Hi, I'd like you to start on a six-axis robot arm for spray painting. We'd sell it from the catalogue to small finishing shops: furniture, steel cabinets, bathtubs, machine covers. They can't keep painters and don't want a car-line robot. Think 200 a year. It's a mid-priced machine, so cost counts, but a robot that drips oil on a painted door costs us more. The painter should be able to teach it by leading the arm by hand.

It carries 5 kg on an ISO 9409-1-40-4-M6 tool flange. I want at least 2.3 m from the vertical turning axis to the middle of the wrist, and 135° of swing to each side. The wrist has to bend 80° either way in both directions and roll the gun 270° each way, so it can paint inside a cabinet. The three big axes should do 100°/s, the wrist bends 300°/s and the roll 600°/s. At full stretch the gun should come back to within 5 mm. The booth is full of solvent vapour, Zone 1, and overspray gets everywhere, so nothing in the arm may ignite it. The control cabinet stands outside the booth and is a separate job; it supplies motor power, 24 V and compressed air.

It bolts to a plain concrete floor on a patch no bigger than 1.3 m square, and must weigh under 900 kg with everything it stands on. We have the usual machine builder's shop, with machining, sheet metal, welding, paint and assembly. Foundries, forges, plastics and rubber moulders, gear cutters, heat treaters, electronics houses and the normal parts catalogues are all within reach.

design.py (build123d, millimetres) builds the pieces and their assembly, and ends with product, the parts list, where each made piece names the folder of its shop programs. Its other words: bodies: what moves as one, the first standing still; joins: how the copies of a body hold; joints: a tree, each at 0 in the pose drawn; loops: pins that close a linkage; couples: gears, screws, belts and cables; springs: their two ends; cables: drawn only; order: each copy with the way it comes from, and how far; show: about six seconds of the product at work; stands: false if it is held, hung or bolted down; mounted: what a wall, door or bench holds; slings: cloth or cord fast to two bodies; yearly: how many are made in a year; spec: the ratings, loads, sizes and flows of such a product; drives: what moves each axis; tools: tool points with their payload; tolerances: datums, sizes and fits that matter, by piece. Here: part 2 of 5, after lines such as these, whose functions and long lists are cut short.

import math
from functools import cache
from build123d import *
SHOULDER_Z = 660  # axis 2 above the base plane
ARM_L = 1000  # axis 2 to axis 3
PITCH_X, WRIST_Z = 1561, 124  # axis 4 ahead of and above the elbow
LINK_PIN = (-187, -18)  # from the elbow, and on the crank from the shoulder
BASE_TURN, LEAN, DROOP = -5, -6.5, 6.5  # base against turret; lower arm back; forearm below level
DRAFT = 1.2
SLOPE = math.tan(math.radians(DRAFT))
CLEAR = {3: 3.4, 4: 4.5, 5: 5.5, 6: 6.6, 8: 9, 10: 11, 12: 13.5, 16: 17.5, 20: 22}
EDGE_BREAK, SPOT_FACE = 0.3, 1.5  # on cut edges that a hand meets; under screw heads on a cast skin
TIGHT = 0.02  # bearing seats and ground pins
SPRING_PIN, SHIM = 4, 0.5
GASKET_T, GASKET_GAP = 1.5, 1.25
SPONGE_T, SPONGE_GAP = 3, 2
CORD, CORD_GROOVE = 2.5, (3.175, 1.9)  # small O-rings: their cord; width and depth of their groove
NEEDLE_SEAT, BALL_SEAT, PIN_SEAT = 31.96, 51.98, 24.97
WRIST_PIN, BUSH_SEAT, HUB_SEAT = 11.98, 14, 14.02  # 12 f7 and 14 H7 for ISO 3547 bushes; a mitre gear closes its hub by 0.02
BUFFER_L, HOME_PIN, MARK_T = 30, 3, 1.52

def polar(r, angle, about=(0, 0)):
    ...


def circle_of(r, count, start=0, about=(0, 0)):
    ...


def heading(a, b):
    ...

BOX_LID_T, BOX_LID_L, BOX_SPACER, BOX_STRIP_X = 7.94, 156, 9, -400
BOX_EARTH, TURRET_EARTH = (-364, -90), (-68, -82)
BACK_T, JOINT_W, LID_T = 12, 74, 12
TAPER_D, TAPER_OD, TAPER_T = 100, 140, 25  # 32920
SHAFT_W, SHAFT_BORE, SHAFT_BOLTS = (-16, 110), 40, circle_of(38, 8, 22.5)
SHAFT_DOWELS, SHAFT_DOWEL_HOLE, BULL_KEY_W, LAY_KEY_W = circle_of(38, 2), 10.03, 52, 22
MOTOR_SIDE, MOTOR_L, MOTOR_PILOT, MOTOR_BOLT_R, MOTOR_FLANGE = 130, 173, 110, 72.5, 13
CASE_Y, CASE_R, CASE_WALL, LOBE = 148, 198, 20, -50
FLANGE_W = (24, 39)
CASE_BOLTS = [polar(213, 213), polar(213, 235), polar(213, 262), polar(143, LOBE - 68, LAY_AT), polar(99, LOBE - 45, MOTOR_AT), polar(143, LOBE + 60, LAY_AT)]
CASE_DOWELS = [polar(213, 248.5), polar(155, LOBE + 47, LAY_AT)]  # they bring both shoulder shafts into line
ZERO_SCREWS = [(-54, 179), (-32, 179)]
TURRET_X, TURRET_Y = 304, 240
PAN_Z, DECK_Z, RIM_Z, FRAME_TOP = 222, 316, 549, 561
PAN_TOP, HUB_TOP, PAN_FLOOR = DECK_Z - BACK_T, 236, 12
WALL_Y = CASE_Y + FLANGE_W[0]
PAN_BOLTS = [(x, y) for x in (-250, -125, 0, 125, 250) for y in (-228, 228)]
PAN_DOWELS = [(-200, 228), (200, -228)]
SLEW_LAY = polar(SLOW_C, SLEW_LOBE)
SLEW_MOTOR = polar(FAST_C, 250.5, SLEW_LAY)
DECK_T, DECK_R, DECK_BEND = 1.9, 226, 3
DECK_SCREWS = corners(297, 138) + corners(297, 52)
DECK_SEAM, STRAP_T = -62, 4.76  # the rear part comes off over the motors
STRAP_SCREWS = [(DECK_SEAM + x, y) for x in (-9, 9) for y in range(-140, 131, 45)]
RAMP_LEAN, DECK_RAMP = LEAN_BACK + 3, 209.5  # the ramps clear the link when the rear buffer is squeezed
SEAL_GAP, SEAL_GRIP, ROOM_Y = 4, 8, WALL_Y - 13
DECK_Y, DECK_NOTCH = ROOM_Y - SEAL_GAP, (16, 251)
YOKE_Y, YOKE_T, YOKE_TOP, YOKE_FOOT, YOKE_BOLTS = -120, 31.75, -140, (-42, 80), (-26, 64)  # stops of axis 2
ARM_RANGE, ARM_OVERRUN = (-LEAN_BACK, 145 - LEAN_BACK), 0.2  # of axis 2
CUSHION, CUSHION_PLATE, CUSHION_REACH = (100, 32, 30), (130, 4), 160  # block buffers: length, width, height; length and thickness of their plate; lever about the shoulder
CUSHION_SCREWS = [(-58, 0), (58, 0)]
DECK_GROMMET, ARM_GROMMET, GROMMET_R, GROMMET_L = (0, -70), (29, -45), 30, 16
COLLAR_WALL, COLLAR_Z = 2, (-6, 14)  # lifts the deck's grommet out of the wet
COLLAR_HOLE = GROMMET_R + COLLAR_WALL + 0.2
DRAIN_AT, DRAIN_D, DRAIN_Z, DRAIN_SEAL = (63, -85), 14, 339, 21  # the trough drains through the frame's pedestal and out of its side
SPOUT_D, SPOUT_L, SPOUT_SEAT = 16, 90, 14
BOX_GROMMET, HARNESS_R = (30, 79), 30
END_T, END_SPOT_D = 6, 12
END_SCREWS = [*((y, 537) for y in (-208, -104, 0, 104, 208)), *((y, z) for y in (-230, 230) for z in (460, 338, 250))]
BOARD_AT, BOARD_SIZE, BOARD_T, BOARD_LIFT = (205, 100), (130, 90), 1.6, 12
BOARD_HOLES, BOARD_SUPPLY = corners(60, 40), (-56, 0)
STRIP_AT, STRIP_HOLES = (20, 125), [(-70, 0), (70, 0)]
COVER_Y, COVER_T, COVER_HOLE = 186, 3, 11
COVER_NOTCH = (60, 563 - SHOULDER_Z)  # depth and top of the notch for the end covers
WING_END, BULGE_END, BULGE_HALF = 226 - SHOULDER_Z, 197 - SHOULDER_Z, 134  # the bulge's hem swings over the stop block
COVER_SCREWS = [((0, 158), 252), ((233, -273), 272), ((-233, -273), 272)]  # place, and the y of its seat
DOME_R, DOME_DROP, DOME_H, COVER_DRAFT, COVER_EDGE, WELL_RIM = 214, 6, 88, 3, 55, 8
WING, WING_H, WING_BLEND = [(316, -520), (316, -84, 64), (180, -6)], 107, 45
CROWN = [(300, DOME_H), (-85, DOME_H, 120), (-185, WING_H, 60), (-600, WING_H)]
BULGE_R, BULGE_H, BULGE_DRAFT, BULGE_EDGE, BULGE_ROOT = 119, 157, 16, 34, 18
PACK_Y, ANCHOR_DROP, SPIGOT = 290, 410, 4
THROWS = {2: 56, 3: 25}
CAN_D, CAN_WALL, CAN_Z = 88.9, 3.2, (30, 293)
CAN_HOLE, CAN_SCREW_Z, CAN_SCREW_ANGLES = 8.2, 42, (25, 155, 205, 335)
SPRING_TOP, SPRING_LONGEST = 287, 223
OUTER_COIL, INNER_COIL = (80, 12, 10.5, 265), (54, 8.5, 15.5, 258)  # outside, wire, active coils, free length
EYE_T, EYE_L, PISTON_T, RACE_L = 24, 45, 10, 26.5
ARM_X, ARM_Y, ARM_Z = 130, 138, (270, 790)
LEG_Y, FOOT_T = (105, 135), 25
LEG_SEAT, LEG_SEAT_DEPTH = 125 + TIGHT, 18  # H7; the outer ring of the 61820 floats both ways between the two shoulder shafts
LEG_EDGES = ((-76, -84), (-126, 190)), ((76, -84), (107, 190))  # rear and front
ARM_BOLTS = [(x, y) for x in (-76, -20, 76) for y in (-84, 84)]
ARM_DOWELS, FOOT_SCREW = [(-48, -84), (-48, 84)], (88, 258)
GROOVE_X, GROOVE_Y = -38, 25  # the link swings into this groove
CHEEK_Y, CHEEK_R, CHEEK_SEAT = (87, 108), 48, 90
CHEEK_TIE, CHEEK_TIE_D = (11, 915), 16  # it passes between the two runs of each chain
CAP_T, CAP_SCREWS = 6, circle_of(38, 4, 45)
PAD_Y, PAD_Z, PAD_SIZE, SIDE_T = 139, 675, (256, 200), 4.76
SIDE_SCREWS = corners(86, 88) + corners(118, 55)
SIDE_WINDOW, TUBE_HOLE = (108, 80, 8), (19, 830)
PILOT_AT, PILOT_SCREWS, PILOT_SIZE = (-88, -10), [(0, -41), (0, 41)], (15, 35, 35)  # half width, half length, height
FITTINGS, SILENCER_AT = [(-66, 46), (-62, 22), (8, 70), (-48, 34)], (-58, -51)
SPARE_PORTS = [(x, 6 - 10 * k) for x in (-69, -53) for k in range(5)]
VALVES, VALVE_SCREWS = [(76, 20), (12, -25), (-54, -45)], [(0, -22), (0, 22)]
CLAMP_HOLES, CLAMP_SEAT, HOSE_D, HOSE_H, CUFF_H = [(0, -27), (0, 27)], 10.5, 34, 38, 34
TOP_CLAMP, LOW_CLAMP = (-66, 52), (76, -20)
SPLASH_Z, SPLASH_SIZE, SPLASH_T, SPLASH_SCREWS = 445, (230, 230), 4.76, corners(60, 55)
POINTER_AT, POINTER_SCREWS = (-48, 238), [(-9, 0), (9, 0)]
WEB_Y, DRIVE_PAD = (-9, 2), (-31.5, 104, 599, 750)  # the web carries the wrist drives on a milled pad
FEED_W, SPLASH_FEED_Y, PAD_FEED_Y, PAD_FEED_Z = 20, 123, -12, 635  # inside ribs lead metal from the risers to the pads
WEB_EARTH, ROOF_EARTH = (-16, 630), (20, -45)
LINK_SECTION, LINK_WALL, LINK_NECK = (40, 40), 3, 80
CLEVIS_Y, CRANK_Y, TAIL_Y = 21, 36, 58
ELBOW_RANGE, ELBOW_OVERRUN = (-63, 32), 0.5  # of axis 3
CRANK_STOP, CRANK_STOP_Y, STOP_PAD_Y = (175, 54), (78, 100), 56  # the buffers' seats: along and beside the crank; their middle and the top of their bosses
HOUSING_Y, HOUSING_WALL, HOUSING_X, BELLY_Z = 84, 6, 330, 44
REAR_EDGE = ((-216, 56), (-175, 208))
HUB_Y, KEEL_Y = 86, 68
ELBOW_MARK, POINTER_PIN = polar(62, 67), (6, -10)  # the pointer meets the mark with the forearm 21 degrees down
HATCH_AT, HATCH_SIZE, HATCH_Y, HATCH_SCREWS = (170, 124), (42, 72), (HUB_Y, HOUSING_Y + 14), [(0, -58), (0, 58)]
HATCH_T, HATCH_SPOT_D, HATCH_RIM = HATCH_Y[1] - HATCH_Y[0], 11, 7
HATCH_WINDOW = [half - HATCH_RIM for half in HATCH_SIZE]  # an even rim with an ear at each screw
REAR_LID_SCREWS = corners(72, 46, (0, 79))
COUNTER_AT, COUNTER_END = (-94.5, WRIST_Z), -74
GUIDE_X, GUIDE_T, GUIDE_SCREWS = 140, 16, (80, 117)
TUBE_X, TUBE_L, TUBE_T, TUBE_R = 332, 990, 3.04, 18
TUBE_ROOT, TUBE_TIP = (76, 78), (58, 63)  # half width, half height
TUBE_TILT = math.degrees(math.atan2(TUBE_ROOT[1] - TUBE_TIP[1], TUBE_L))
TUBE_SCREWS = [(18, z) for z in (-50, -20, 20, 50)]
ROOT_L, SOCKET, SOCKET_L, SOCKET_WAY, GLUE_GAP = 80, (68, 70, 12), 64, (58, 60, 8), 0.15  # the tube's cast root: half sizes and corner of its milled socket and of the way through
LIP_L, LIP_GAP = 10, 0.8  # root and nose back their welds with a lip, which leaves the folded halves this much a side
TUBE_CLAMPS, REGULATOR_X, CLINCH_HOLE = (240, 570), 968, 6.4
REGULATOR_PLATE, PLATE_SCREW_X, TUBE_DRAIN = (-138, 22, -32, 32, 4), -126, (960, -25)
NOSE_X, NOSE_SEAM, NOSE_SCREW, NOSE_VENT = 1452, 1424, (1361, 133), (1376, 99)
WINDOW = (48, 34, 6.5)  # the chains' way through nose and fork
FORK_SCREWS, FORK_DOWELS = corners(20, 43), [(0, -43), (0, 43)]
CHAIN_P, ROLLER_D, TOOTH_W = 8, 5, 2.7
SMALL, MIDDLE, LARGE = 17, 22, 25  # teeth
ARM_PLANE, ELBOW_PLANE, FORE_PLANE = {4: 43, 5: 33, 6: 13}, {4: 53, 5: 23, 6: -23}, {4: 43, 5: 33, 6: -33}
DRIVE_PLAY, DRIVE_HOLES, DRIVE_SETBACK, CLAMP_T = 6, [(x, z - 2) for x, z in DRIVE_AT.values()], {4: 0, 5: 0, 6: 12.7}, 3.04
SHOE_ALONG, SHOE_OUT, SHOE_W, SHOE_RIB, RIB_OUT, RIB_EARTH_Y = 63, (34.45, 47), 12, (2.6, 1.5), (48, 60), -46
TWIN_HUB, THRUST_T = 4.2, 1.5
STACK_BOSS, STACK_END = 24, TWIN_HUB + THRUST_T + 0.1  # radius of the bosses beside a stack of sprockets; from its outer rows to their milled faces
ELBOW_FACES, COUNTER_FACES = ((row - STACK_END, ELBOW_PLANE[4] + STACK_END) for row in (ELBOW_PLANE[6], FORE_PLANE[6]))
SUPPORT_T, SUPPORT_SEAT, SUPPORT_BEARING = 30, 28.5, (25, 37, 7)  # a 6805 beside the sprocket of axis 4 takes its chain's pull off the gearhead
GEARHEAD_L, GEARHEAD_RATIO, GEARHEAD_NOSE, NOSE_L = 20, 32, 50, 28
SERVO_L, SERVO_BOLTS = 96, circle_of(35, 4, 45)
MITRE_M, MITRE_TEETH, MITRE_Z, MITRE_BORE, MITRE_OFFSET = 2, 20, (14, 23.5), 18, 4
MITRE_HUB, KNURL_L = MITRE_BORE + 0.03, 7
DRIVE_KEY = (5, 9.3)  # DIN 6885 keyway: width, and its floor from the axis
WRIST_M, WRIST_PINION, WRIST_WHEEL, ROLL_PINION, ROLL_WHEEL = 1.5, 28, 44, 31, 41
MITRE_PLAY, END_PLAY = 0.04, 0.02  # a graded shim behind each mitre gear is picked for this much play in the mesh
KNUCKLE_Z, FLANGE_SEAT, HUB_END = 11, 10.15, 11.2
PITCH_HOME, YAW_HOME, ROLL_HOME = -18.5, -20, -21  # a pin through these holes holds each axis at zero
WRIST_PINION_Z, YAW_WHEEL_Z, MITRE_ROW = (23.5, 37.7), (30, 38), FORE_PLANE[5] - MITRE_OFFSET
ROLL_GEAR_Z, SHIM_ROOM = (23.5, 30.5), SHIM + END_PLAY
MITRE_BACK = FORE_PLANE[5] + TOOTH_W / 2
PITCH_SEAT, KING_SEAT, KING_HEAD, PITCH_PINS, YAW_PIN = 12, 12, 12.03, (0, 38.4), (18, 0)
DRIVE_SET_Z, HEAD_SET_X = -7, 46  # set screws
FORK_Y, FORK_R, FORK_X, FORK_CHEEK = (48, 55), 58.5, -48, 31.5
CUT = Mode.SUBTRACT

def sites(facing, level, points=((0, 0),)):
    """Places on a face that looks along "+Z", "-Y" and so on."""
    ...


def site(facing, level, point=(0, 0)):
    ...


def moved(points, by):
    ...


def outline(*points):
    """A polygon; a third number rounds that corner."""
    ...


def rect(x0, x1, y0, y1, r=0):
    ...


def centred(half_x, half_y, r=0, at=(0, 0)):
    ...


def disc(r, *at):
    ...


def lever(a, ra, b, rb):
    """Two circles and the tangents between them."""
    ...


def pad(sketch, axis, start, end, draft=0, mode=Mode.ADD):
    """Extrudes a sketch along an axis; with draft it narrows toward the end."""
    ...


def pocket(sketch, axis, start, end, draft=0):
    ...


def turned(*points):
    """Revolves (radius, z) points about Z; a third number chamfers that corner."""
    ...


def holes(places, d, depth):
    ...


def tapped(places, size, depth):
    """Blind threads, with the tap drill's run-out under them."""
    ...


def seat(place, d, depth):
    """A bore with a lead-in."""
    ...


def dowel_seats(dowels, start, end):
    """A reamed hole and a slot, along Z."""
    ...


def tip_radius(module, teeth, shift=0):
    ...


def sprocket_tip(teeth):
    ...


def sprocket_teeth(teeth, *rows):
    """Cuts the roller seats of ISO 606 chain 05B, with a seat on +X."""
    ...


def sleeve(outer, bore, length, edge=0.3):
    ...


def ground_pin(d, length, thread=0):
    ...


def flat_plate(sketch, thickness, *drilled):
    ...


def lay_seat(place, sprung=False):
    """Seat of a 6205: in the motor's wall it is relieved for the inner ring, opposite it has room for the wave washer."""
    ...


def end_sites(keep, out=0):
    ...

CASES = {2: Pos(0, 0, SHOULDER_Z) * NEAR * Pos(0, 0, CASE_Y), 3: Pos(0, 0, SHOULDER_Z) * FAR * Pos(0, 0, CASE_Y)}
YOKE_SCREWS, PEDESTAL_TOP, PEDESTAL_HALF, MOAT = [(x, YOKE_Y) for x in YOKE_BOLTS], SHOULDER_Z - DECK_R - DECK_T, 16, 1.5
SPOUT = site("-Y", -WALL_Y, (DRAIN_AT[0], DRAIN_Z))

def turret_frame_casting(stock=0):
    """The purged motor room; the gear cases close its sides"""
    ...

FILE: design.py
def make_turret_frame():
    with BuildPart() as part:
        add(turret_frame_casting())
        lay_seat(site("-Z", PAN_TOP, SLEW_LAY))
        holes([site("-Z", PAN_TOP, SLEW_MOTOR)], MOTOR_PILOT, BACK_T)
        for d, points in ((8, [*circle_of(MOTOR_BOLT_R, 4, 45, SLEW_MOTOR), TURRET_EARTH]), (CLEAR[10], PAN_BOLTS),
                          (3, moved(BOARD_HOLES, BOARD_AT)), (4, moved(STRIP_HOLES, STRIP_AT)), (2 * HARNESS_R, [(0, 0)])):
            holes(sites("-Z", PAN_TOP, points), d, BACK_T)
        dowel_seats(PAN_DOWELS, PAN_TOP, DECK_Z)
        for case in CASES.values():
            holes([case * s for s in sites("+Z", FLANGE_W[0], CASE_BOLTS)], 12, 13)
            holes([case * s for s in sites("+Z", FLANGE_W[0], CASE_DOWELS)], 8 - TIGHT, 13)
            holes([case * site("+Z", FLANGE_W[0], COVER_SCREWS[2][0])], 8, 13)
        holes(end_sites(lambda z: z > PAN_TOP), 6, 14)
        tapped(sites("+Z", RIM_Z, DECK_SCREWS), 5, 10)
        tapped(sites("+Z", PEDESTAL_TOP, YOKE_SCREWS), 16, 26)
        holes([site("+Z", PEDESTAL_TOP, DRAIN_AT)], DRAIN_D, PEDESTAL_TOP - DRAIN_Z + 8)
        holes([site("+Z", PEDESTAL_TOP, DRAIN_AT)], DRAIN_SEAL, CORD_GROOVE[1])
        holes([SPOUT], DRAIN_D, WALL_Y + DRAIN_AT[1])
        holes([SPOUT], SPOUT_D + TIGHT, SPOUT_SEAT + 1)
        with Locations(SPOUT * Pos(0, 0, -SPOUT_SEAT - 1)):  # the drill's point
            Cone(DRAIN_D / 2, SPOUT_D / 2 - 0.25, 0.27, align=(Align.CENTER, Align.CENTER, Align.MAX), mode=CUT)
    return part.part


def deck_line(below=0):
    """Corners of the trough: floor, slopes, ramps and rims."""
    flats = [(-90, DECK_R), (LOBE, DECK_R), (-RAMP_LEAN, DECK_RAMP), (-90, SHOULDER_Z - RIM_Z - DECK_T)]  # normal, and distance from the shoulder
    half = []
    for (a, p), (b, q) in zip(flats, flats[1:]):
        turn = math.radians(b - a)
        half.append(polar((q + below - (p + below) * math.cos(turn)) / math.sin(turn), a + 90, polar(p + below, a)))
    return [(-x, z) for x, z in half[::-1]] + half


def deck_notch_end():
    knee, rim = deck_line()[-2:]
    return polar((DECK_NOTCH[1] - knee[0]) / math.sin(math.radians(RAMP_LEAN)), heading(knee, rim), knee)


def deck_sheet(inset_by=0, skin=0, half=TURRET_X):
    """The whole trough, with its edges set in and a skin on both faces."""
    small, large, end = DECK_BEND - skin, DECK_BEND + DECK_T + skin, polar(inset_by, 90 - RAMP_LEAN, deck_notch_end())

    def face(below, ridge, valley):
        line = [(*p, r) for p, r in zip(deck_line(below), (ridge, ridge, valley, valley, ridge, ridge))]
        return [(-TURRET_X, line[0][1]), *line, (TURRET_X, line[0][1])]

    notch = [(DECK_NOTCH[0] - inset_by, -260), polar(140, -RAMP_LEAN, end), polar(-40, -RAMP_LEAN, end), (DECK_NOTCH[0] - inset_by, -150)]  # for the lobe of a gear case
    with BuildPart() as part:
        pad(outline(*face(-skin, large, small), *face(DECK_T + skin, small, large)[::-1]) & centred(half, 300), "Y", inset_by - DECK_Y, DECK_Y - inset_by)
        for side in (-1, 1):
            pocket(outline(*[(-side * x, z) for x, z in notch]), "Y", side * (CASE_Y - SEAL_GAP - inset_by), side * WALL_Y)
    return part.part


DECK_HOLES = (CLEAR[16] / 2, YOKE_SCREWS), (COLLAR_HOLE, [DECK_GROMMET]), (DRAIN_D / 2, [DRAIN_AT])


def deck_part(start, end):
    with BuildPart() as part:
        add(deck_sheet())
        pad(rect(start, end, -200, 200), "Z", -300, 0, mode=Mode.INTERSECT)
        for r, points in (CLEAR[5] / 2, DECK_SCREWS + STRAP_SCREWS), *DECK_HOLES:
            pocket(disc(r, *points), "Z", -300, 0)
    return part.part


def make_turret_deck():
    return deck_part(DECK_SEAM, TURRET_X)


def make_rear_deck():
    return deck_part(-TURRET_X, DECK_SEAM - 0.5)


def strap_outline():
    """It reaches from one edge seal to the other."""
    return rect(DECK_SEAM - 17, DECK_SEAM + 17, SEAL_GRIP - DECK_Y, CASE_Y - SEAL_GAP - SEAL_GRIP, 2)


def make_deck_strap():
    return flat_plate(strap_outline(), STRAP_T, (5, STRAP_SCREWS))


def make_strap_gasket():
    return flat_plate(strap_outline(), GASKET_T, (CLEAR[5], STRAP_SCREWS))


def make_deck_collar():
    with BuildPart() as part:
        pad(disc(GROMMET_R + COLLAR_WALL) - disc(GROMMET_R), "Z", *COLLAR_Z)
    return part.part


def make_drain_spout():
    return flat_plate(disc(SPOUT_D / 2), SPOUT_L, (DRAIN_D, [(0, 0)]))


def yoke_seat(edge, end, side):
    """Place and heading of the buffer that an edge of the leg meets flat, just past the rear (-1) or front (1) end of axis 2."""
    turn, along = -end - side * ARM_OVERRUN, heading(*edge)
    out = along - 90 * side
    off = math.hypot(*edge[0]) * math.cos(math.radians(heading((0, 0), edge[0]) - out)) - LEG_Y[0] * SLOPE
    return polar(off + CUSHION[2] + CUSHION_PLATE[1], out + turn, polar(CUSHION_REACH, along + turn)), out + turn + 180


YOKE_SEATS = [yoke_seat(*stop) for stop in zip(LEG_EDGES, ARM_RANGE, (-1, 1))]
YOKE_SITES = [Pos(*at, YOKE_T / 2) * Rot(0, 0, angle) * site("+X", 0) for at, angle in YOKE_SEATS]
CUSHION_SITES = [s * Pos(*p) for s in YOKE_SITES for p in CUSHION_SCREWS]


def yoke_outline(stock=0):
    half, (a, b), foot = CUSHION_PLATE[0] / 2 + 2, YOKE_FOOT, -DECK_R
    rear, front = ([polar(stock, angle, polar(u, angle + 90, at)) for u in (half, -half)] for at, angle in YOKE_SEATS)
    heel, toe = ((*polar(-20 - stock, angle, tip), 10) for tip, (_, angle) in zip((rear[0], front[1]), YOKE_SEATS))
    inner = [[polar(-stock, angle, tip)] * bool(stock) for tip, (_, angle) in zip((rear[1], front[0]), YOKE_SEATS)]
    return outline((b, foot), *[(b, foot - stock), (a, foot - stock)] * bool(stock), (a, foot), heel, *rear, *inner[0], (a - 2, YOKE_TOP, 12), (b + 4, YOKE_TOP, 8), *inner[1], *front, toe, (*polar(7, 120, deck_line()[-2]), 30))


def make_stop_yoke():
    """A buffer takes the 280 J of the loaded arm at full speed in 3.1 degrees and with 63 kN; that puts 110 kN in a screw, of the 150 that it bears"""
    with BuildPart() as part:
        extrude(yoke_outline(), YOKE_T)
        holes(sites("+Y", YOKE_TOP, [(x, YOKE_T / 2) for x in YOKE_BOLTS]), CLEAR[16], YOKE_TOP + DECK_R)
        tapped(CUSHION_SITES, 6, 11)
    return part.part


def end_cover_casting(stock=0, hollow=True):
    low, high, more = WING_END + SHOULDER_Z + 4, COVER_NOTCH[1] + SHOULDER_Z - 2, stock * SLOPE
    with BuildPart() as part:
        notch = rect(more - 25, 25 - more, high + more - 11, high + 20, 4)  # for the link
        pad(rect(-244 - more, 244 + more, low - more, high + more, 14) - notch, "Z", -stock, END_T, DRAFT)
        loft([Pos(0, 0, END_T) * rect(-221, 221, low + 5, 529, 8), Pos(0, 0, 42) * rect(-172, 172, 268, 458, 8)])
        if hollow:
            mouth = rect(-218, 218, low + 9, 525, 8)
            loft([mouth, Pos(0, 0, 36) * rect(-169, 169, 271, 456, 8)], mode=CUT)
            pocket(mouth, "Z", -10, 0)
    return part.part


def make_end_cover():
    with BuildPart() as part:
        add(end_cover_casting())
        holes(sites("+Z", END_T, END_SCREWS), CLEAR[6], END_T)
        holes(sites("+Z", END_T, END_SCREWS), END_SPOT_D, SPOT_FACE)
    return part.part


def make_end_gasket():
    """Closed-cell FKM sponge round spacers, soft enough to stay squeezed along the lower edge, which has no screws"""
    return flat_plate(rect(-TURRET_Y, TURRET_Y, 230, RIM_Z, 14) - rect(-218, 218, 239, 525, 8), SPONGE_T, (BOX_SPACER, END_SCREWS))


def inset(points, by):
    """An open line of rounded corners (x, y, r), moved to its left."""
    out = []
    for k, p in enumerate(points):
        a, b = heading(points[max(k - 1, 0)], points[max(k, 1)]), heading(points[min(k, len(points) - 2)], points[min(k + 1, len(points) - 1)])
        turn = (b - a + 180) % 360 - 180
        out.append((*polar(by / math.cos(math.radians(turn / 2)), a + turn / 2 + 90, p), p[2] - math.copysign(by, turn) if len(p) > 2 else 0))
    return out


@cache
def cover_body(wall=0):
    """The solid under the cover's outer skin, or under its inner one; it runs on past rim and hem."""
    side, crown = inset(WING, wall), inset(CROWN, wall)
    lean, sunk = math.radians(BULGE_DRAFT), 70
    foot = BULGE_R + (BULGE_H - sunk) * math.tan(lean) - wall / math.cos(lean)
    with BuildSketch() as plan:
        add(outline(*side, *[(-x, y, r) for x, y, r in side[::-1]]))
        add(Pos(0, -DOME_DROP) * Rot(0, 0, -90) * disc(DOME_R - wall))
        fillet(plan.vertices().group_by(Axis.Y)[-1], WING_BLEND + wall)
    with BuildPart() as bulge:
        pad(lever((0, -DOME_DROP), foot, (0, -600), foot), "Z", sunk, BULGE_H - wall, BULGE_DRAFT)
        fillet(bulge.edges().group_by(Axis.Z)[-1], BULGE_EDGE - wall)
    with BuildPart() as part:
        pad(plan.sketch, "Z", -15, BULGE_H, COVER_DRAFT)
        pad(outline((300, -20), *crown, (-600, -20)), "X", -400, 400, mode=Mode.INTERSECT)
        top = [f.edges() for f in part.faces() if f.normal_at().Z > 0.9]
        fillet([e for e in part.edges() if sum(e in rim for rim in top) == 1 and e.center().Y > -500], COVER_EDGE - wall)
        add(bulge.part)
        pocket(centred(400, 200, 0, (0, BULGE_END - 220)), "Z", -20, 200)
        flanks = [f for f in part.faces() if abs(f.normal_at().Z - math.sin(lean)) < 0.001]
        fillet([e for f in flanks for e in f.edges() if e.bounding_box().max.Z < WING_H + 1], BULGE_ROOT + wall)
        for at, y in COVER_SCREWS:
            well = inset([(-10, 0), (16.5, 0, 5), (30, 50)], -wall)
            revolve(Pos(*at, y - COVER_Y + COVER_T) * (Plane.XZ * outline((0, -wall), (*well[1][:2], 5 + wall), well[2], (0, well[2][1]))), Axis((*at, 0), (0, 0, 1)), mode=CUT)
            cone = min(part.faces().filter_by(GeomType.CONE), key=lambda f: math.dist(tuple(f.bounding_box().center())[:2], at))
            foot = cone.bounding_box().min.Z
            fillet([e for e in cone.edges() if e.bounding_box().min.Z > foot + 1], WELL_RIM - wall)
    return part.part


def hem():
    """What is trimmed off the cover's lower edge."""
    return outline((-400, WING_END), (-BULGE_HALF, WING_END, 7), (-BULGE_HALF + 8, BULGE_END, 20), (BULGE_HALF - 8, BULGE_END, 20), (BULGE_HALF, WING_END, 7), (400, WING_END), (400, -600), (-400, -600))


def make_domed_cover():
    with BuildPart() as part:
        add(cover_body())
        pocket(hem(), "Z", -20, 200)
        pocket(centred(400, 600), "Z", -20, 0)
        add(cover_body(COVER_T), mode=CUT)
        pocket(rect(-600, COVER_NOTCH[1], -20, COVER_NOTCH[0], 3), "X", -400, 400)
        pocket(disc(COVER_HOLE / 2, *[at for at, _ in COVER_SCREWS]), "Z", 0, 200)
    return part.part


def make_measurement_board():
    return flat_plate(centred(BOARD_SIZE[0] / 2, BOARD_SIZE[1] / 2), BOARD_T, (3.2, BOARD_HOLES))


# ================================================================ spring packs
SPRING_CRANK_T = PACK_Y - EYE_T / 2 - 0.5 - CASE_Y - SHAFT_W[1]
CAN_SITES = [Rot(0, 0, a) * site("+X", CAN_D / 2, (0, CAN_SCREW_Z)) for a in CAN_SCREW_ANGLES]
PLUG_R = CAN_D / 2 - CAN_WALL - 0.45


def crank_bolts(axis):
    return [p for p in SHAFT_BOLTS if math.dist(p, (THROWS[axis], 0)) > 22]


def spring_crank(axis):
    with BuildPart() as part:
        pad(lever((0, 0), 52, (max(THROWS[axis], 34), 0), 22), "Z", 0, SPRING_CRANK_T)
        pad(disc(SHAFT_BORE / 2 - TIGHT), "Z", 0, -SPIGOT)
        holes(sites("+Z", SPRING_CRANK_T, crank_bolts(axis)), CLEAR[10], SPRING_CRANK_T)
        holes(sites("+Z", SPRING_CRANK_T, crank_bolts(axis)), 17.5, 10.5)
        holes([site("+Z", SPRING_CRANK_T, (THROWS[axis], 0))], 20, SPRING_CRANK_T + SPIGOT)
    return part.part


def make_long_spring_crank():
    return spring_crank(2)


def make_short_spring_crank():
    return spring_crank(3)


def make_spring_can():
    with BuildPart() as part:
        pad(disc(CAN_D / 2) - disc(CAN_D / 2 - CAN_WALL), "Z", *CAN_Z)
        holes(CAN_SITES, CAN_HOLE, 6)
    return part.part


def make_can_cap():
    with BuildPart() as part:
        turned((CLEAR[16] / 2, SPRING_TOP, 0.5), (PLUG_R, SPRING_TOP, 0.5), (PLUG_R, CAN_Z[1]), (CAN_D / 2, CAN_Z[1]), (CAN_D / 2, CAN_Z[1] + 6, 1), (CLEAR[16] / 2, CAN_Z[1] + 6, 0.5))
    return part.part


def can_foot_blank():
    with BuildPart() as part:
        turned((0, -22), (PLUG_R, -22), (PLUG_R, 52, 1), (18, 52, 0.5), (18, 38), (0, 38))
    return part.part


def make_can_foot():
    with BuildPart() as part:
        add(can_foot_blank())
        pocket(centred(50, 50), "Z", -22, CAN_Z[0])
        pad(outline((-22, CAN_Z[0]), (-22, -22, 20), (22, -22, 20), (22, CAN_Z[0])), "Y", -EYE_T / 2, EYE_T / 2)
        seat(site("+Y", EYE_T / 2), NEEDLE_SEAT, EYE_T)
        tapped(CAN_SITES, 8, 18)
    return part.part


def make_spring_piston():
    with BuildPart() as part:
        turned((8, -PISTON_T), (PLUG_R, -PISTON_T, 1), (PLUG_R, 0, 0.5), (18, 0), (18, 8, 1), (8, 8))
    return part.part


def make_rod_eye():
    with BuildPart() as part:
        pad(outline((-14, -EYE_L), (14, -EYE_L), (22, -8, 20), (22, 22, 20), (-22, 22, 20), (-22, -8, 20)), "Y", -EYE_T / 2, EYE_T / 2)
        seat(site("+Y", EYE_T / 2), NEEDLE_SEAT, EYE_T)
        tapped([site("-Z", -EYE_L)], 16, 19)
    return part.part


CRANK_ANGLE = {2: -90 - LEAN, 3: DROOP}  # of the spring cranks, seen from outside


def pack_length(axis):
    return math.dist(polar(THROWS[axis], CRANK_ANGLE[axis]), (0, -ANCHOR_DROP))


def spring_length(axis):
    return round(SPRING_LONGEST - (pack_length(axis) - ANCHOR_DROP + THROWS[axis]), 1)


def balance_spring(axis, coil):
    outside, wire = coil[:2]
    return flat_plate(disc(outside / 2), spring_length(axis), (outside - 2 * wire, [(0, 0)]))


def make_arm_spring():
    return balance_spring(2, OUTER_COIL)


def make_inner_arm_spring():
    return balance_spring(2, INNER_COIL)


def make_forearm_spring():
    return balance_spring(3, OUTER_COIL)


def make_inner_forearm_spring():
    return balance_spring(3, INNER_COIL)


# ================================================================ lower arm
SHAFT_Y = CASE_Y + SHAFT_W[0]
CABLE_WAY = rect(4, 54, -72, 72, 14)


def link_groove():
    flare = 110 * SLOPE
    return outline((GROOVE_X, -GROOVE_Y, 4), (GROOVE_X, GROOVE_Y, 4), (GROOVE_X - 110, GROOVE_Y + flare), (GROOVE_X - 110, -GROOVE_Y - flare))


CRANK_WAY = heading((0, 0), LINK_PIN)
CRANK_SITES = [Rot(0, -CRANK_WAY, 0) * Pos(CRANK_STOP[0], CLEVIS_Y, side * CRANK_STOP[1]) * Rot(-side * DRAFT, 0, 0) * site(facing, 0, (0, CRANK_STOP_Y[0] - CLEVIS_Y)) for facing, side in (("-Z", -1), ("+Z", 1))]

def stop_pad(side):
    """Where a buffer of the crank lands, just past the upper (1) or lower (-1) end of axis 3"""
    face = CRANK_STOP[1] + BUFFER_L - (CRANK_STOP_Y[0] - CLEVIS_Y) * SLOPE
    return Rot(0, 0, CRANK_WAY - ELBOW_RANGE[side < 0] + side * ELBOW_OVERRUN) * rect(CRANK_STOP[0] - 22, CRANK_STOP[0] + 20, side * face, side * (face + 20), 3)


def stop_horn():
    return lever((0, -70), 56, (26, -186), 29)


def arm_foot_casting(stock=0):
    top, y = ARM_Z[0] + stock, LEG_Y[1] + stock
    (heel, rear), (toe, front) = LEG_EDGES
    side = outline((rear[0], top + 5), (*rear, 60), (*heel, 70), (*toe, 70), (*front, 60), (front[0], top + 5))
    with BuildPart() as part:
        pad(side, "Y", 0, y, DRAFT)
        pad(side, "Y", 0, -y, DRAFT)
        pocket(centred(200, 200), "Z", top, top + 10)
        pocket(outline((-200, ARM_Z[0] - FOOT_T), (92, ARM_Z[0] - FOOT_T, 5), (92, 190), (80, 90), (200, 90), (200, -100), (-200, -100)), "Y", -LEG_Y[0], LEG_Y[0])
        for way in (-1, 1):  # the legs are hollowed from inside
            pocket(outline((-100, 225, 12), (-100, 185, 12), (-78, 85, 12), (62, 85, 12), (76, 225, 12)), "Y", way * LEG_Y[0], way * (LEG_Y[1] - 14), 10)
        pad(stop_horn(), "Y", LEG_Y[0], LEG_Y[1] - 5, DRAFT)
        pad(stop_pad(1), "Y", STOP_PAD_Y, LEG_Y[0] + 5)
        pad(stop_pad(-1), "Y", STOP_PAD_Y, LEG_Y[0])
        pad(stop_pad(-1), "Y", LEG_Y[0], LEG_Y[1] - 5, DRAFT)
        pocket(link_groove(), "Z", 200, top)
        pocket(CABLE_WAY, "Z", 200, top)
        pocket(disc(58), "Y", 0, y)
    return part.part


def make_arm_foot():
    with BuildPart() as part:
        add(arm_foot_casting())
        seat(site("-Y", -LEG_Y[1]), TAPER_D + 2 * TIGHT, LEG_Y[1] - SHAFT_Y)
        holes(sites("-Y", -SHAFT_Y, SHAFT_BOLTS), 10, SHAFT_Y - LEG_Y[0])
        holes(sites("-Y", -SHAFT_Y, [p[::-1] for p in SHAFT_DOWELS]), SHAFT_DOWEL_HOLE, 16)
        seat(site("+Y", LEG_Y[1]), LEG_SEAT, LEG_SEAT_DEPTH)
        holes(sites("+Z", ARM_Z[0], ARM_BOLTS), CLEAR[12], FOOT_T)
        holes(sites("+Z", ARM_Z[0], ARM_DOWELS), 8 + TIGHT, 14)
        tapped([site("-Y", -LEG_Y[1], FOOT_SCREW)], 8, 14)
        tapped(sites("-Y", -LEG_Y[1], moved(POINTER_SCREWS, POINTER_AT)), 4, 9)
    return part.part


def crank_head(notched=False):
    """Carries a buffer on each side of the link's pin."""
    along, half = CRANK_STOP
    side = [(along - 34, half, 4), (along + 21, half, 4), *[(along + 21, half - 20, 4), (along - 21, half - 20, 12)] * notched]
    return Rot(0, 0, CRANK_WAY) * outline(*side, *[(u, -v, r) for u, v, r in side[::-1]])


def elbow_crank_casting(stock=0):
    ear = lever((0, 0), 55, LINK_PIN, 29)
    with BuildPart() as part:
        pad(ear, "Y", -CLEVIS_Y, -CRANK_Y - stock, DRAFT)
        pad(ear, "Y", CLEVIS_Y, CRANK_Y - 2, DRAFT)
        pad(crank_head(), "Y", CLEVIS_Y, CRANK_Y - 2, DRAFT)
        pad(crank_head(notched=True), "Y", CLEVIS_Y, CRANK_STOP_Y[1], DRAFT)
        pad(disc(23, LINK_PIN), "Y", CLEVIS_Y, CRANK_Y + stock, DRAFT)
        pad(disc(38), "Y", -CLEVIS_Y, CLEVIS_Y)
        pad(disc(54.6), "Y", CRANK_Y - 2, SHAFT_Y + 5 + stock, DRAFT)
        pocket(disc(15), "Y", -50, 150)
    return part.part


def make_elbow_crank():
    with BuildPart() as part:
        add(elbow_crank_casting())
        pocket(disc(60) - disc(SHAFT_BORE / 2 - TIGHT), "Y", SHAFT_Y, SHAFT_Y + 5)
        pocket(disc(60) - disc(50 + TIGHT / 2), "Y", LEG_Y[1] - 17, SHAFT_Y)
        tapped(sites("+Y", SHAFT_Y, SHAFT_BOLTS), 10, 28)
        holes(sites("+Y", SHAFT_Y, SHAFT_DOWELS), SHAFT_DOWEL_HOLE, 16)
        holes([site("-Y", -CRANK_Y, LINK_PIN)], PIN_SEAT, 2 * CRANK_Y)
        tapped(CRANK_SITES, 8, 13.5)
    return part.part


def arm_section(z, rear, front, half, r):
    """A level section whose flanks have draft from the middle."""
    return Pos(0, 0, z) * outline((0, -half), (front, -half + front * SLOPE, r), (front, half - front * SLOPE, r), (0, half), (rear, half + rear * SLOPE, r), (rear, -half - rear * SLOPE, r))


ARM_ROWS = [(ARM_Z[0], -124, 105, 135), (290, -124, 105, 135), (322, -ARM_X, ARM_X, ARM_Y), (775, -ARM_X, ARM_X, ARM_Y),
            (ARM_Z[1], -128, 125, ARM_Y), (945, -72, 71, CHEEK_Y[1] - 1), (ARM_L + 50, -34, 34, CHEEK_Y[1] - 1)]  # z, rear, front, half width
PAD_FEED = rect(DRIVE_PAD[1], ARM_X, PAD_FEED_Z - FEED_W, PAD_FEED_Z + FEED_W)


def lower_arm_casting(stock=0):
    wall, top = 8, ARM_Z[1]
    with BuildPart() as room:
        loft([arm_section(z, rear + wall, front - wall, half - wall, 6) for z, rear, front, half in (*ARM_ROWS[1:3], (top - wall, -ARM_X + 1, ARM_X - 3, ARM_Y))], ruled=True)
        pocket(rect(-200, GROOVE_X + 6, -GROOVE_Y - 8, GROOVE_Y + 8, 8), "Z", 0, top)
        pocket(rect(-100, 200, WEB_Y[0] + 2, WEB_Y[1]), "Z", 586, top)
        pocket(rect(*DRIVE_PAD, 10), "Y", WEB_Y[0] - stock, 0)
        pocket(PAD_FEED, "Y", PAD_FEED_Y, 0)
        for x, z in moved(SPLASH_SCREWS[:2], (0, SPLASH_Z)):
            pocket(rect(x - FEED_W / 2, ARM_X, z - FEED_W / 2, z + FEED_W / 2), "Y", SPLASH_FEED_Y, ARM_Y)
        pocket(rect(-100, 200, -6, 0), "Z", 0, 586)  # parts the purged motor room from the chains' room
    with BuildPart() as part:
        loft([arm_section(z - stock * (z == ARM_Z[0]), *row, 12) for z, *row in ARM_ROWS], ruled=True)
        pocket(rect(-60, 60, ARM_L + 17, ARM_L + 60) - disc(CHEEK_R, (0, ARM_L)), "Y", -150, 150)
        gap = [(top, 120), (940, CHEEK_Y[0]), (ARM_L + 60, CHEEK_Y[0])]
        loft([Pos(0, 0, z) * outline(*[(x, s * (y + abs(x) * SLOPE)) for s in (-1, 1) for x in (150 * s, 0, -150 * s)]) for z, y in gap], ruled=True, mode=CUT)
        for side in (-1, 1):
            pad(disc(CHEEK_R - 1, (0, ARM_L)), "Y", side * 94, side * (CHEEK_Y[1] + stock))
            pad(centred(PAD_SIZE[0] / 2, PAD_SIZE[1] / 2 - 1, 14, (0, PAD_Z)), "Y", side * 124, side * (PAD_Y + stock))
        pad(disc(10, *moved(SPLASH_SCREWS, (0, SPLASH_Z))), "Y", 130, PAD_Y + stock)
        pad(disc(CHEEK_TIE_D / 2, CHEEK_TIE), "Y", -100, 100)
        add(room.part, mode=CUT)
        for side in (-1, 1):
            pocket(centred(*SIDE_WINDOW, (0, PAD_Z)), "Y", side * 120, side * 150)
            pad(disc(7, *moved(SIDE_SCREWS, (0, PAD_Z))), "Y", side * 132, side * 120)
        pocket(link_groove(), "Z", 200, top + 1)
        pocket(disc(GROMMET_R - 3, ARM_GROMMET, (ARM_GROMMET[0], -ARM_GROMMET[1])), "Z", 200, 300)  # cable entry and drain
        pocket(rect(GROOVE_X + 6, 92, 5, 52, 5), "Z", top - 20, top + 1)  # the chains' way
    return part.part


def make_lower_arm():
    with BuildPart() as part:
        add(lower_arm_casting())
        for facing, side in (("-Y", -1), ("+Y", 1)):
            seat(site(facing, side * CHEEK_Y[1], (0, ARM_L)), BALL_SEAT, CHEEK_Y[1] - CHEEK_SEAT)
            holes([site(facing, side * CHEEK_Y[1], (0, ARM_L))], 42, 24)
            tapped(sites(facing, side * CHEEK_Y[1], moved(CAP_SCREWS, (0, ARM_L))), 6, 12)
            tapped(sites(facing, side * PAD_Y, moved(SIDE_SCREWS, (0, PAD_Z))), 6, 13.5)
            holes([site(facing, side * PAD_Y, TUBE_HOLE)], 34, 40)
        for d, points in (GEARHEAD_NOSE + DRIVE_PLAY, DRIVE_HOLES), (CLEAR[5] + DRIVE_PLAY, [p for at in DRIVE_HOLES for p in moved(SERVO_BOLTS, at)]), (8, [WEB_EARTH]):
            holes(sites("-Y", WEB_Y[0], points), d, WEB_Y[1] - WEB_Y[0])
        holes([site("+Z", ARM_Z[1], ROOF_EARTH)], 8, 8)
        holes(sites("-Z", ARM_Z[0], ARM_DOWELS), 8 - TIGHT, 14)
        holes([site("-Z", ARM_Z[0], ARM_GROMMET)], 2 * GROMMET_R, 20)
        tapped(sites("+Y", PAD_Y, moved(SPLASH_SCREWS, (0, SPLASH_Z))), 6, 12)
        holes(sites("-Z", ARM_Z[0], ARM_BOLTS), 12, 20)
    return part.part


def drive_plate(thickness, bore=GEARHEAD_NOSE + 0.3):
    """Slides with a wrist drive and covers its holes"""
    return flat_plate(centred(31.5, 36, 4), thickness, (bore, [(0, 0)]), (CLEAR[5], SERVO_BOLTS))


def make_drive_clamp():
    return drive_plate(CLAMP_T)


def make_drive_spacer():
    return drive_plate(DRIVE_SETBACK[6])


def make_drive_support():
    """Clamps the drive of axis 4, centred on the gearhead's nose, and holds a 6805 beside its sprocket"""
    _, outer, width = SUPPORT_BEARING
    with BuildPart() as part:
        add(drive_plate(SUPPORT_T, outer - 3))
        seat(site("-Z", 0), GEARHEAD_NOSE + TIGHT, SUPPORT_SEAT - width - 1)
        seat(site("-Z", SUPPORT_SEAT - width - 1), outer - TIGHT, width + 1)
    return part.part


def side_outline():
    return centred(PAD_SIZE[0] / 2, PAD_SIZE[1] / 2, 14)


def make_side_plate():
    return flat_plate(side_outline(), SIDE_T, (CLEAR[6], SIDE_SCREWS), (6, [*FITTINGS, SILENCER_AT]), (4, moved(PILOT_SCREWS, PILOT_AT) + SPARE_PORTS))


def make_side_gasket():
    """Closed-cell FKM sponge round spacers, soft enough to stay squeezed between the screws"""
    return flat_plate(side_outline() - centred(*SIDE_WINDOW), SPONGE_T, (BOX_SPACER, SIDE_SCREWS))


def upright(points, at):
    """A fitting's holes on a plate of the far side, whose Y points down."""
    return [(at[0] + v, -at[1] + u) for u, v in points]


def make_valve_plate():
    return flat_plate(side_outline(), SIDE_T, (CLEAR[6], SIDE_SCREWS), (5, [*(p for at in VALVES for p in upright(VALVE_SCREWS, at)), *upright(CLAMP_HOLES, TOP_CLAMP)]))


def make_splash_plate():
    return flat_plate(centred(SPLASH_SIZE[0] / 2, SPLASH_SIZE[1] / 2, 10), SPLASH_T, (CLEAR[6], SPLASH_SCREWS), (5, upright(CLAMP_HOLES, LOW_CLAMP)))


def elbow_cap_blank():
    reach = CHEEK_SEAT + 15 - CHEEK_Y[1]
    with BuildPart() as part:
        turned((0, -1), (20, -1), (20, reach), (25.97, reach, 0.5), (25.97, 0), (CHEEK_R - 1, 0), (CHEEK_R - 1, CAP_T, 1.5), (0, CAP_T))
    return part.part


def make_elbow_cap():
    with BuildPart() as part:
        add(elbow_cap_blank())
        holes(sites("+Z", CAP_T, CAP_SCREWS), CLEAR[6], CAP_T)
        holes(sites("+Z", CAP_T, moved([POINTER_PIN], CAP_SCREWS[0])), HOME_PIN, CAP_T)
    return part.part


def make_arm_pointer():
    return flat_plate(outline((-16, 7, 2), (-16, -6, 2), (-9, -10), (-6, -40, 2), (6, -40, 2), (9, -10), (16, -6, 2), (16, 7, 2)), MARK_T, (CLEAR[4], POINTER_SCREWS))


def make_elbow_pointer():
    return flat_plate(outline((-20, 6, 2), (-4, -18, 2), (14, -12, 2), (16, 18, 2)), MARK_T, (CLEAR[6], [(0, 0)]), (HOME_PIN, [POINTER_PIN]))


def make_zero_plate():
    """Its notch lies beside the arm's pointer when the arm is upright."""
    x = POINTER_AT[0]
    return flat_plate(outline((-62, 172, 2), (-22, 172, 2), (-22, 210, 2), (x + 2, 210), (x, 205), (x - 2, 210), (-62, 210, 2)), MARK_T, (CLEAR[4], ZERO_SCREWS))


def make_link_tube():
    x, y = LINK_SECTION[0] / 2, LINK_SECTION[1] / 2
    with BuildPart() as part:
        pad(centred(x, y, 6) - centred(x - LINK_WALL, y - LINK_WALL, 6 - LINK_WALL), "Z", LINK_NECK, ARM_L - LINK_NECK)
    return part.part


def make_link_eye():
    x, y = LINK_SECTION[0] / 2, LINK_SECTION[1] / 2
    half = [(x, LINK_NECK), (x, LINK_NECK - 8, 8), (15, 32, 20), (23, 10, 20), (23, -23, 22)]
    with BuildPart() as part:
        pad(outline(*half, *[(-p[0], *p[1:]) for p in half[::-1]]), "Y", -y, y)
        seat(site("+Y", y), NEEDLE_SEAT, 2 * y)
    return part.part


def make_tail_pin():
    return ground_pin(25, 2 * TAIL_Y, 8)


def make_crank_pin():
    return ground_pin(25, 2 * CRANK_Y, 8)


def make_pin_cap():
    return sleeve(44, CLEAR[8], 4, 1)


def make_elbow_shaft():
    return ground_pin(25, 2 * (CHEEK_SEAT + 15))


def make_countershaft():
    """It is drawn out by its thread."""
    return ground_pin(25, HOUSING_Y - COUNTER_END, 10)


def make_elbow_collar():
    return sleeve(33, 25.1, CHEEK_SEAT - HUB_Y)


def make_sprocket_spacer():
    return sleeve(33, 25.1, ELBOW_PLANE[5] - ELBOW_PLANE[6] - 2 * (TWIN_HUB + THRUST_T + 0.1))


# ================================================================ forearm
REAR_FACE = Plane((REAR_EDGE[0][0], 0, REAR_EDGE[0][1]), x_dir=(0, -1, 0), z_dir=(REAR_EDGE[0][1] - REAR_EDGE[1][1], 0, REAR_EDGE[1][0] - REAR_EDGE[0][0])).location
REAR_LID_T = 3.04
TUBE = Pos(TUBE_X, 0, BELLY_Z + TUBE_ROOT[1]) * Rot(0, TUBE_TILT, 0)


def tube_size(x):
    return [a + (b - a) * x / TUBE_L for a, b in zip(TUBE_ROOT, TUBE_TIP)]


def tube_section(x, less=0):
    y, z = tube_size(x)
    return Plane.YZ.offset(x) * centred(y - less, z - less, max(TUBE_R - less, 5))


def tube_flank(x, z, side=-1):
    return Plane((x, side * tube_size(x)[0], z), x_dir=(0, 0, 1), z_dir=(TUBE_ROOT[0] - TUBE_TIP[0], side * TUBE_L, 0)).location


def tube_top(x, y=0, side=1):
    fall = TUBE_ROOT[1] - TUBE_TIP[1]
    return Plane((x, y, side * tube_size(x)[1]), x_dir=(TUBE_L, 0, -side * fall), z_dir=(fall, 0, side * TUBE_L)).location


def clinch_sites(top):
    """For the hose clamps and the regulator's plate; the near half has a drain screw underneath too."""
    rows = [*((x, CLAMP_HOLES[0][1]) for x in TUBE_CLAMPS), *((REGULATOR_X + x, VALVE_SCREWS[0][1]) for x in (PLATE_SCREW_X, 0))]
    return [tube_top(x, y, top) for x, y in rows] + [tube_top(*TUBE_DRAIN, -1)] * (top > 0)


ROOT_SITES = [tube_flank(x, z, side) for side in (-1, 1) for x, z in TUBE_SCREWS]
COUNTER_WAY = heading((0, 0), COUNTER_AT)
SHOE = Rot(0, -COUNTER_WAY, 0) * Pos(SHOE_ALONG, 0, 0)  # X runs along the elbow chains, Z points away from their rear run
RIB_SITES = [SHOE * Pos(0, y, RIB_OUT[1]) for y in (*ELBOW_PLANE.values(), RIB_EARTH_Y)]


def elbow_housing_casting(stock=0):
    w = HOUSING_WALL
    side = outline((-232, BELLY_Z - 5), (-200, 210), (-120, 220, 100), (250, 214, 100), (HOUSING_X, 204), (HOUSING_X, BELLY_Z - 3))
    keel = outline((-150, 60), (-150, -8, 20), (0, -58, 60), (222, 46), (222, 60))
    tail = outline((-213, 60), (-213, -43, 24), (-161, -43, 24), (-161, -6), (-140, -6), (-140, 60))
    with BuildPart() as part:
        for way in (-1, 1):
            pad(side, "Y", 0, way * HOUSING_Y, DRAFT)
        fillet([e for e in part.edges() if abs(e.center().Y) > HOUSING_Y - 1 and e.center().Z > 195], 6)
        for way in (-1, 1):
            pad(keel, "Y", 0, way * KEEL_Y, DRAFT)
            pad(tail, "Y", 0, way * TAIL_Y, DRAFT)
            pad(disc(23, LINK_PIN), "Y", way * 50, way * (TAIL_Y + stock), DRAFT)
        pad(centred(*HATCH_SIZE, 8, HATCH_AT), "Y", HOUSING_Y - 1, HATCH_Y[0] + stock, DRAFT)
        pad(centred(28, 7, 5, (0, 60)), "Y", 1 - HOUSING_Y, -HUB_Y - stock, 5)  # carries the zero mark
        extrude(TUBE * Pos(-8, 0, 0) * tube_section(0), 8 + stock)
        extrude(TUBE * (Plane.YZ * centred(*(size - GLUE_GAP + stock for size in SOCKET))), SOCKET_L + stock)  # spigot of the forearm
        extrude(REAR_FACE * Pos(0, 0, stock) * centred(150, 250), 60, mode=CUT)
        room = outline((-196, BELLY_Z + 5, 5), (-161, 205, 5), (-120, 212), (250, 206), (316, 196, 5), (316, BELLY_Z + 5, 5))
        pocket(room, "Y", w - HOUSING_Y, HOUSING_Y - w)
        ears = [lever((x, z), HATCH_RIM, (x, 2 * z), HATCH_RIM) for x, z in HATCH_SCREWS]
        pocket(Pos(*HATCH_AT) * (centred(*HATCH_WINDOW, 8) - ears), "Y", HOUSING_Y - w - 1, HOUSING_Y + 8)
        extrude(TUBE * (Plane.YZ.offset(-30) * centred(*SOCKET_WAY)), 100, mode=CUT)
        extrude(REAR_FACE * Pos(0, 0, 10) * rect(-62, 62, 12, 140, 8), -40, mode=CUT)
        pocket(rect(-134, 165, -80, 70), "Y", w - KEEL_Y, KEEL_Y - w)
        pocket(outline((-230, 14), (-130, 14), (-130, -80), (-230, -80)), "Y", -CLEVIS_Y, CLEVIS_Y)
        for way, inner, counter in zip((-1, 1), ELBOW_FACES, COUNTER_FACES):
            pad(disc(STACK_BOSS), "Y", inner - way * stock, way * KEEL_Y)
            pad(disc(36), "Y", way * (KEEL_Y - 1), way * (HUB_Y + stock), 5)
            pad(disc(STACK_BOSS, COUNTER_AT), "Y", counter - way * stock, way * (HOUSING_Y - 1))
            extrude(REAR_FACE * Pos(0, 0, -2) * centred(8, 62, 0, (way * 72, 79)), -18)
        pad(Rot(0, 0, COUNTER_WAY) * rect(SHOE_ALONG - 10, SHOE_ALONG + 10, *RIB_OUT, 2), "Y", 1 - KEEL_Y, KEEL_Y - 1)  # rib for the shoes' screws
        pocket(disc(9, COUNTER_AT), "Y", 0, HOUSING_Y)
    return part.part


def make_elbow_housing():
    with BuildPart() as part:
        add(elbow_housing_casting())
        seat(site("+Y", HUB_Y), PIN_SEAT, 2 * HUB_Y)
        seat(site("+Y", TAIL_Y, LINK_PIN), PIN_SEAT, 2 * TAIL_Y)
        seat(site("+Y", HOUSING_Y, COUNTER_AT), PIN_SEAT, HOUSING_Y - COUNTER_END)
        holes(sites("-Y", -HOUSING_Y, [(GUIDE_X, z) for z in GUIDE_SCREWS]), CLEAR[6], HOUSING_WALL)
        holes(sites("+Y", HATCH_Y[0], moved(HATCH_SCREWS, HATCH_AT)), 5, 8)
        holes([site("-Y", -HUB_Y, ELBOW_MARK)], HOME_PIN, 2)
        holes(RIB_SITES, 8, RIB_OUT[1] - RIB_OUT[0])
        tapped([REAR_FACE * s for s in sites("+Z", 0, REAR_LID_SCREWS)], 6, 12)
        holes([TUBE * s for s in ROOT_SITES], 6, 19)
    return part.part


def elbow_hatch_casting(stock=0):
    """The blister on the far side comes off over the turnbuckles"""
    more = stock * math.tan(math.radians(25))
    with BuildPart() as part:
        pad(centred(HATCH_SIZE[0] + more, HATCH_SIZE[1] + more, 8 + more), "Z", -stock, HATCH_T, 25)
    return part.part


def make_elbow_hatch():
    with BuildPart() as part:
        add(elbow_hatch_casting())
        holes(sites("-Z", 0, HATCH_SCREWS), CLEAR[5], HATCH_T)
        holes(sites("+Z", HATCH_T, HATCH_SCREWS), HATCH_SPOT_D, SPOT_FACE)
    return part.part


def make_rear_lid():
    return flat_plate(rect(-81, 81, 2, 154, 6), REAR_LID_T, (CLEAR[6], REAR_LID_SCREWS))


def make_chain_guide():
    """Keeps the two runs of the long chains apart"""
    wall = HOUSING_WALL - HOUSING_Y
    with BuildPart() as part:
        pad(outline((wall, 70), (wall + 24, 70, 4), (wall + 24, 99, 8), (42, 99, 6), (42, 149, 6), (wall, 149)), "X", GUIDE_X - GUIDE_T / 2, GUIDE_X + GUIDE_T / 2)
        tapped(sites("-Y", wall, [(GUIDE_X, z) for z in GUIDE_SCREWS]), 6, 16)
    return part.part


def forearm_root_casting(stock=0):
    with BuildPart() as part:
        loft([tube_section(x) for x in (-stock, ROOT_L)])
        loft([tube_section(x, TUBE_T + LIP_GAP) for x in (ROOT_L - 2, ROOT_L + LIP_L)])
        pocket(centred(*(size - stock for size in SOCKET)), "X", -stock, SOCKET_L + 1 - stock)
        pocket(centred(*SOCKET_WAY), "X", 0, ROOT_L + LIP_L)
    return part.part


def make_forearm_root():
    """The tube begins with this casting, so that two milled faces make its joint with the housing; the weld is dressed flush"""
    with BuildPart() as part:
        add(forearm_root_casting())
        holes(ROOT_SITES, CLEAR[6], 9)
    return part.part


def forearm_channel(top):
    """One of two channels, welded along top and bottom; the far one is turned over."""
    with BuildPart() as part:
        loft([tube_section(x) for x in (ROOT_L, TUBE_L)])
        loft([tube_section(x, TUBE_T) for x in (ROOT_L, TUBE_L)], mode=CUT)
        pocket(rect(0, TUBE_L + 10, -100, 100), "Y", 0, 100)
        holes(clinch_sites(top), CLINCH_HOLE, 4)
    return part.part


def make_forearm_half():
    return forearm_channel(1)


def make_far_forearm_half():
    return forearm_channel(-1)


def make_regulator_plate():
    return flat_plate(rect(*REGULATOR_PLATE), MARK_T, (CLEAR[5], VALVE_SCREWS + moved(VALVE_SCREWS, (PLATE_SCREW_X, 0))))


NOSE_ROWS = [(1346, 59.5, 42.5, 174, 25), (1372, 61, 40.5, 185, 41), (1400, 63, 38, 190, 50)]  # x, half width, bottom, top, top radius


def nose_section(x, half, low, high, r):
    return Plane.YZ.offset(x) * outline((-half, low, TUBE_R), (half, low, TUBE_R), (half, high, r), (-half, high, r))


def forearm_nose_casting(stock=0):
    x, half, low, high, r = NOSE_ROWS[-1]
    with BuildPart() as part:
        loft([TUBE * tube_section(TUBE_L), *(nose_section(*row) for row in NOSE_ROWS)])
        for more, end in (1.2, x), (3, NOSE_SEAM):  # the front stands proud as a band
            pad(outline((-half - more, low - more, TUBE_R + more), (half + more, low - more, TUBE_R + more), (half + more, high + more, r + more), (-half - more, high + more, r + more)), "X", NOSE_X + 3, end, DRAFT)
        pocket(centred(100, 250), "X", NOSE_X + stock, NOSE_X + 10)
        loft([TUBE * tube_section(x, TUBE_T + LIP_GAP) for x in (TUBE_L - LIP_L, TUBE_L + 2)])
        pocket(rect(-49.5, 49.5, 53.5, 160.5, 8), "X", 1300, NOSE_X - 24)
        pocket(centred(WINDOW[0] + 1, WINDOW[1], WINDOW[2], (0, WRIST_Z)), "X", 1400, NOSE_X + 10)
    return part.part


NOSE_SITE = site("-Y", -59, NOSE_SCREW)  # plug of the chains' oil hole


def make_forearm_nose():
    with BuildPart() as part:
        add(forearm_nose_casting())
        tapped(sites("+X", NOSE_X, moved(FORK_SCREWS, (0, WRIST_Z))), 6, 16)
        holes(sites("+X", NOSE_X, moved(FORK_DOWELS, (0, WRIST_Z))), 6 - TIGHT, 7)
        holes([NOSE_SITE], 6, 10)
        holes([NOSE_SITE * Pos(0, 0, 5)], 13, 5)
        holes([site("-Y", -63, NOSE_VENT)], 5, 14)
    return part.part


def saddle(length, height, shoulder):
    half = [(35, 0), (35, shoulder, 3), (21, shoulder, 6.5), (21, height + 24, 16)]
    with BuildPart() as part:
        pad(outline(*half, *[(-p[0], *p[1:]) for p in half[::-1]]), "X", -length / 2, length / 2)
        holes([site("+X", length / 2, (0, height))], HOSE_D, length)
        holes(sites("+Z", height + 24, CLAMP_HOLES), CLEAR[5], height + 24)
        holes(sites("+Z", height + 24, CLAMP_HOLES), 9.5, height + 24 - CLAMP_SEAT)
    return part.part


def make_hose_clamp():
    return saddle(50, HOSE_H, 38)


def make_hose_cuff():
    return saddle(26, CUFF_H, 16)


# ================================================================ chain wheels and wrist
def twin_blank(span):
    """Two rows, at 0 and at span."""
    tip, hub, t = sprocket_tip(LARGE), 26, TOOTH_W / 2
    rows = [p for z in (0, span) for p in ((hub, z - t), (tip, z - t), (tip, z + t), (hub, z + t))]
    with BuildPart() as part:
        turned((NEEDLE_SEAT / 2, -TWIN_HUB, 0.5), (hub, -TWIN_HUB, 0.3), *rows, (hub, span + TWIN_HUB, 0.3), (NEEDLE_SEAT / 2, span + TWIN_HUB, 0.5))
    return part.part


TWIN_SPAN, WIDE_SPAN = ELBOW_PLANE[4] - ARM_PLANE[4], ARM_PLANE[6] - ELBOW_PLANE[6]


def twin(span):
    with BuildPart() as part:
        add(twin_blank(span))
        sprocket_teeth(LARGE, 0, span)
    return part.part


def make_twin_sprocket():
    return twin(TWIN_SPAN)


def make_wide_sprocket():
    return twin(WIDE_SPAN)


def shoe_outline(lower=0):
    nose, back = SHOE_OUT[0] + lower, SHOE_OUT[1]
    return disc(40 - lower, (0, SHOE_OUT[0] + 40)) & rect(-15, 15, nose - 1, back)


def make_chain_shoe():
    """The chain's rollers run on its rib."""
    with BuildPart() as part:
        pad(shoe_outline(SHOE_RIB[1]), "Y", -SHOE_W / 2, SHOE_W / 2)
        pad(shoe_outline(), "Y", -SHOE_RIB[0] / 2, SHOE_RIB[0] / 2)
        holes([site("+Z", SHOE_OUT[1])], 5.4, 4.5)  # a push fit on the screw's dog point
    return part.part


def small_blank(kind, teeth=SMALL):
    """The teeth lie at 0; the hub points to -Z."""
    tip, t, back = sprocket_tip(teeth), TOOTH_W / 2, -MITRE_ROW
    journal, step = SUPPORT_BEARING[0] / 2, WEB_Y[1] + SUPPORT_SEAT + 1 - ARM_PLANE[4]
    bore, top, hub = {"drive": (14.02, t, [(15, -13, 0.5), (15, -t)]),
                      "journal": (14.02, t, [(journal, step - 9, 0.5), (journal, step), (15, step, 0.5), (15, -t)]),
                      "pitch": (PITCH_SEAT, FORK_Y[0] - FORE_PLANE[4] - END_PLAY, [(16, MITRE_BACK + SHIM_ROOM - FORE_PLANE[4], 0.5), (16, -t)]),
                      "mitre": (HUB_SEAT, t, [(MITRE_HUB / 2, back + HUB_END, 0.5), (MITRE_HUB / 2, back + MITRE_Z[1]), (16, back + MITRE_Z[1]), (16, -t)])}[kind]
    boss = [(12, t), (12, top, 0.3)] if top > t else []
    with BuildPart() as part:
        turned((bore / 2, hub[0][1], 0.3), *hub, (tip, -t), (tip, t), *boss, (bore / 2, top, 0.3))
    return part.part


def small_sprocket(kind, teeth=SMALL):
    with BuildPart() as part:
        add(small_blank(kind, teeth))
        sprocket_teeth(teeth, 0)
        if kind in ("drive", "journal"):
            pocket(rect(0, DRIVE_KEY[1], -DRIVE_KEY[0] / 2, DRIVE_KEY[0] / 2), "Z", -25, 2)
            holes([site("+Y", 15, (0, DRIVE_SET_Z))], 5, 15)
        if kind == "pitch":
            holes([site("+X", 16, (0, PITCH_PINS[1] - FORE_PLANE[4]))], SPRING_PIN, 32)
            holes([site("+Z", TOOTH_W / 2, (PITCH_HOME, 0))], HOME_PIN, TOOTH_W)
    return part.part


def make_drive_sprocket():
    return small_sprocket("drive")


def make_journal_sprocket():
    return small_sprocket("journal")


def make_pitch_sprocket():
    return small_sprocket("pitch", MIDDLE)


def make_mitre_sprocket():
    return small_sprocket("mitre")


def wrist_gear_blank(teeth, face, hub=True, shift=0):
    """Z is measured from the apex of the mitre gear that is pressed on the hub."""
    tip, r, (a, b) = tip_radius(WRIST_M, teeth, shift), MITRE_HUB / 2, face
    with BuildPart() as part:
        if hub:
            turned((HUB_SEAT / 2, HUB_END, 0.3), (r, HUB_END, 0.5), (r, a), (tip, a), (tip, b), (HUB_SEAT / 2, b, 0.3))
        else:
            turned((KING_HEAD / 2 + TIGHT, a, 0.3), (tip, a), (tip, b), (KING_HEAD / 2 + TIGHT, b, 0.3))
    return part.part
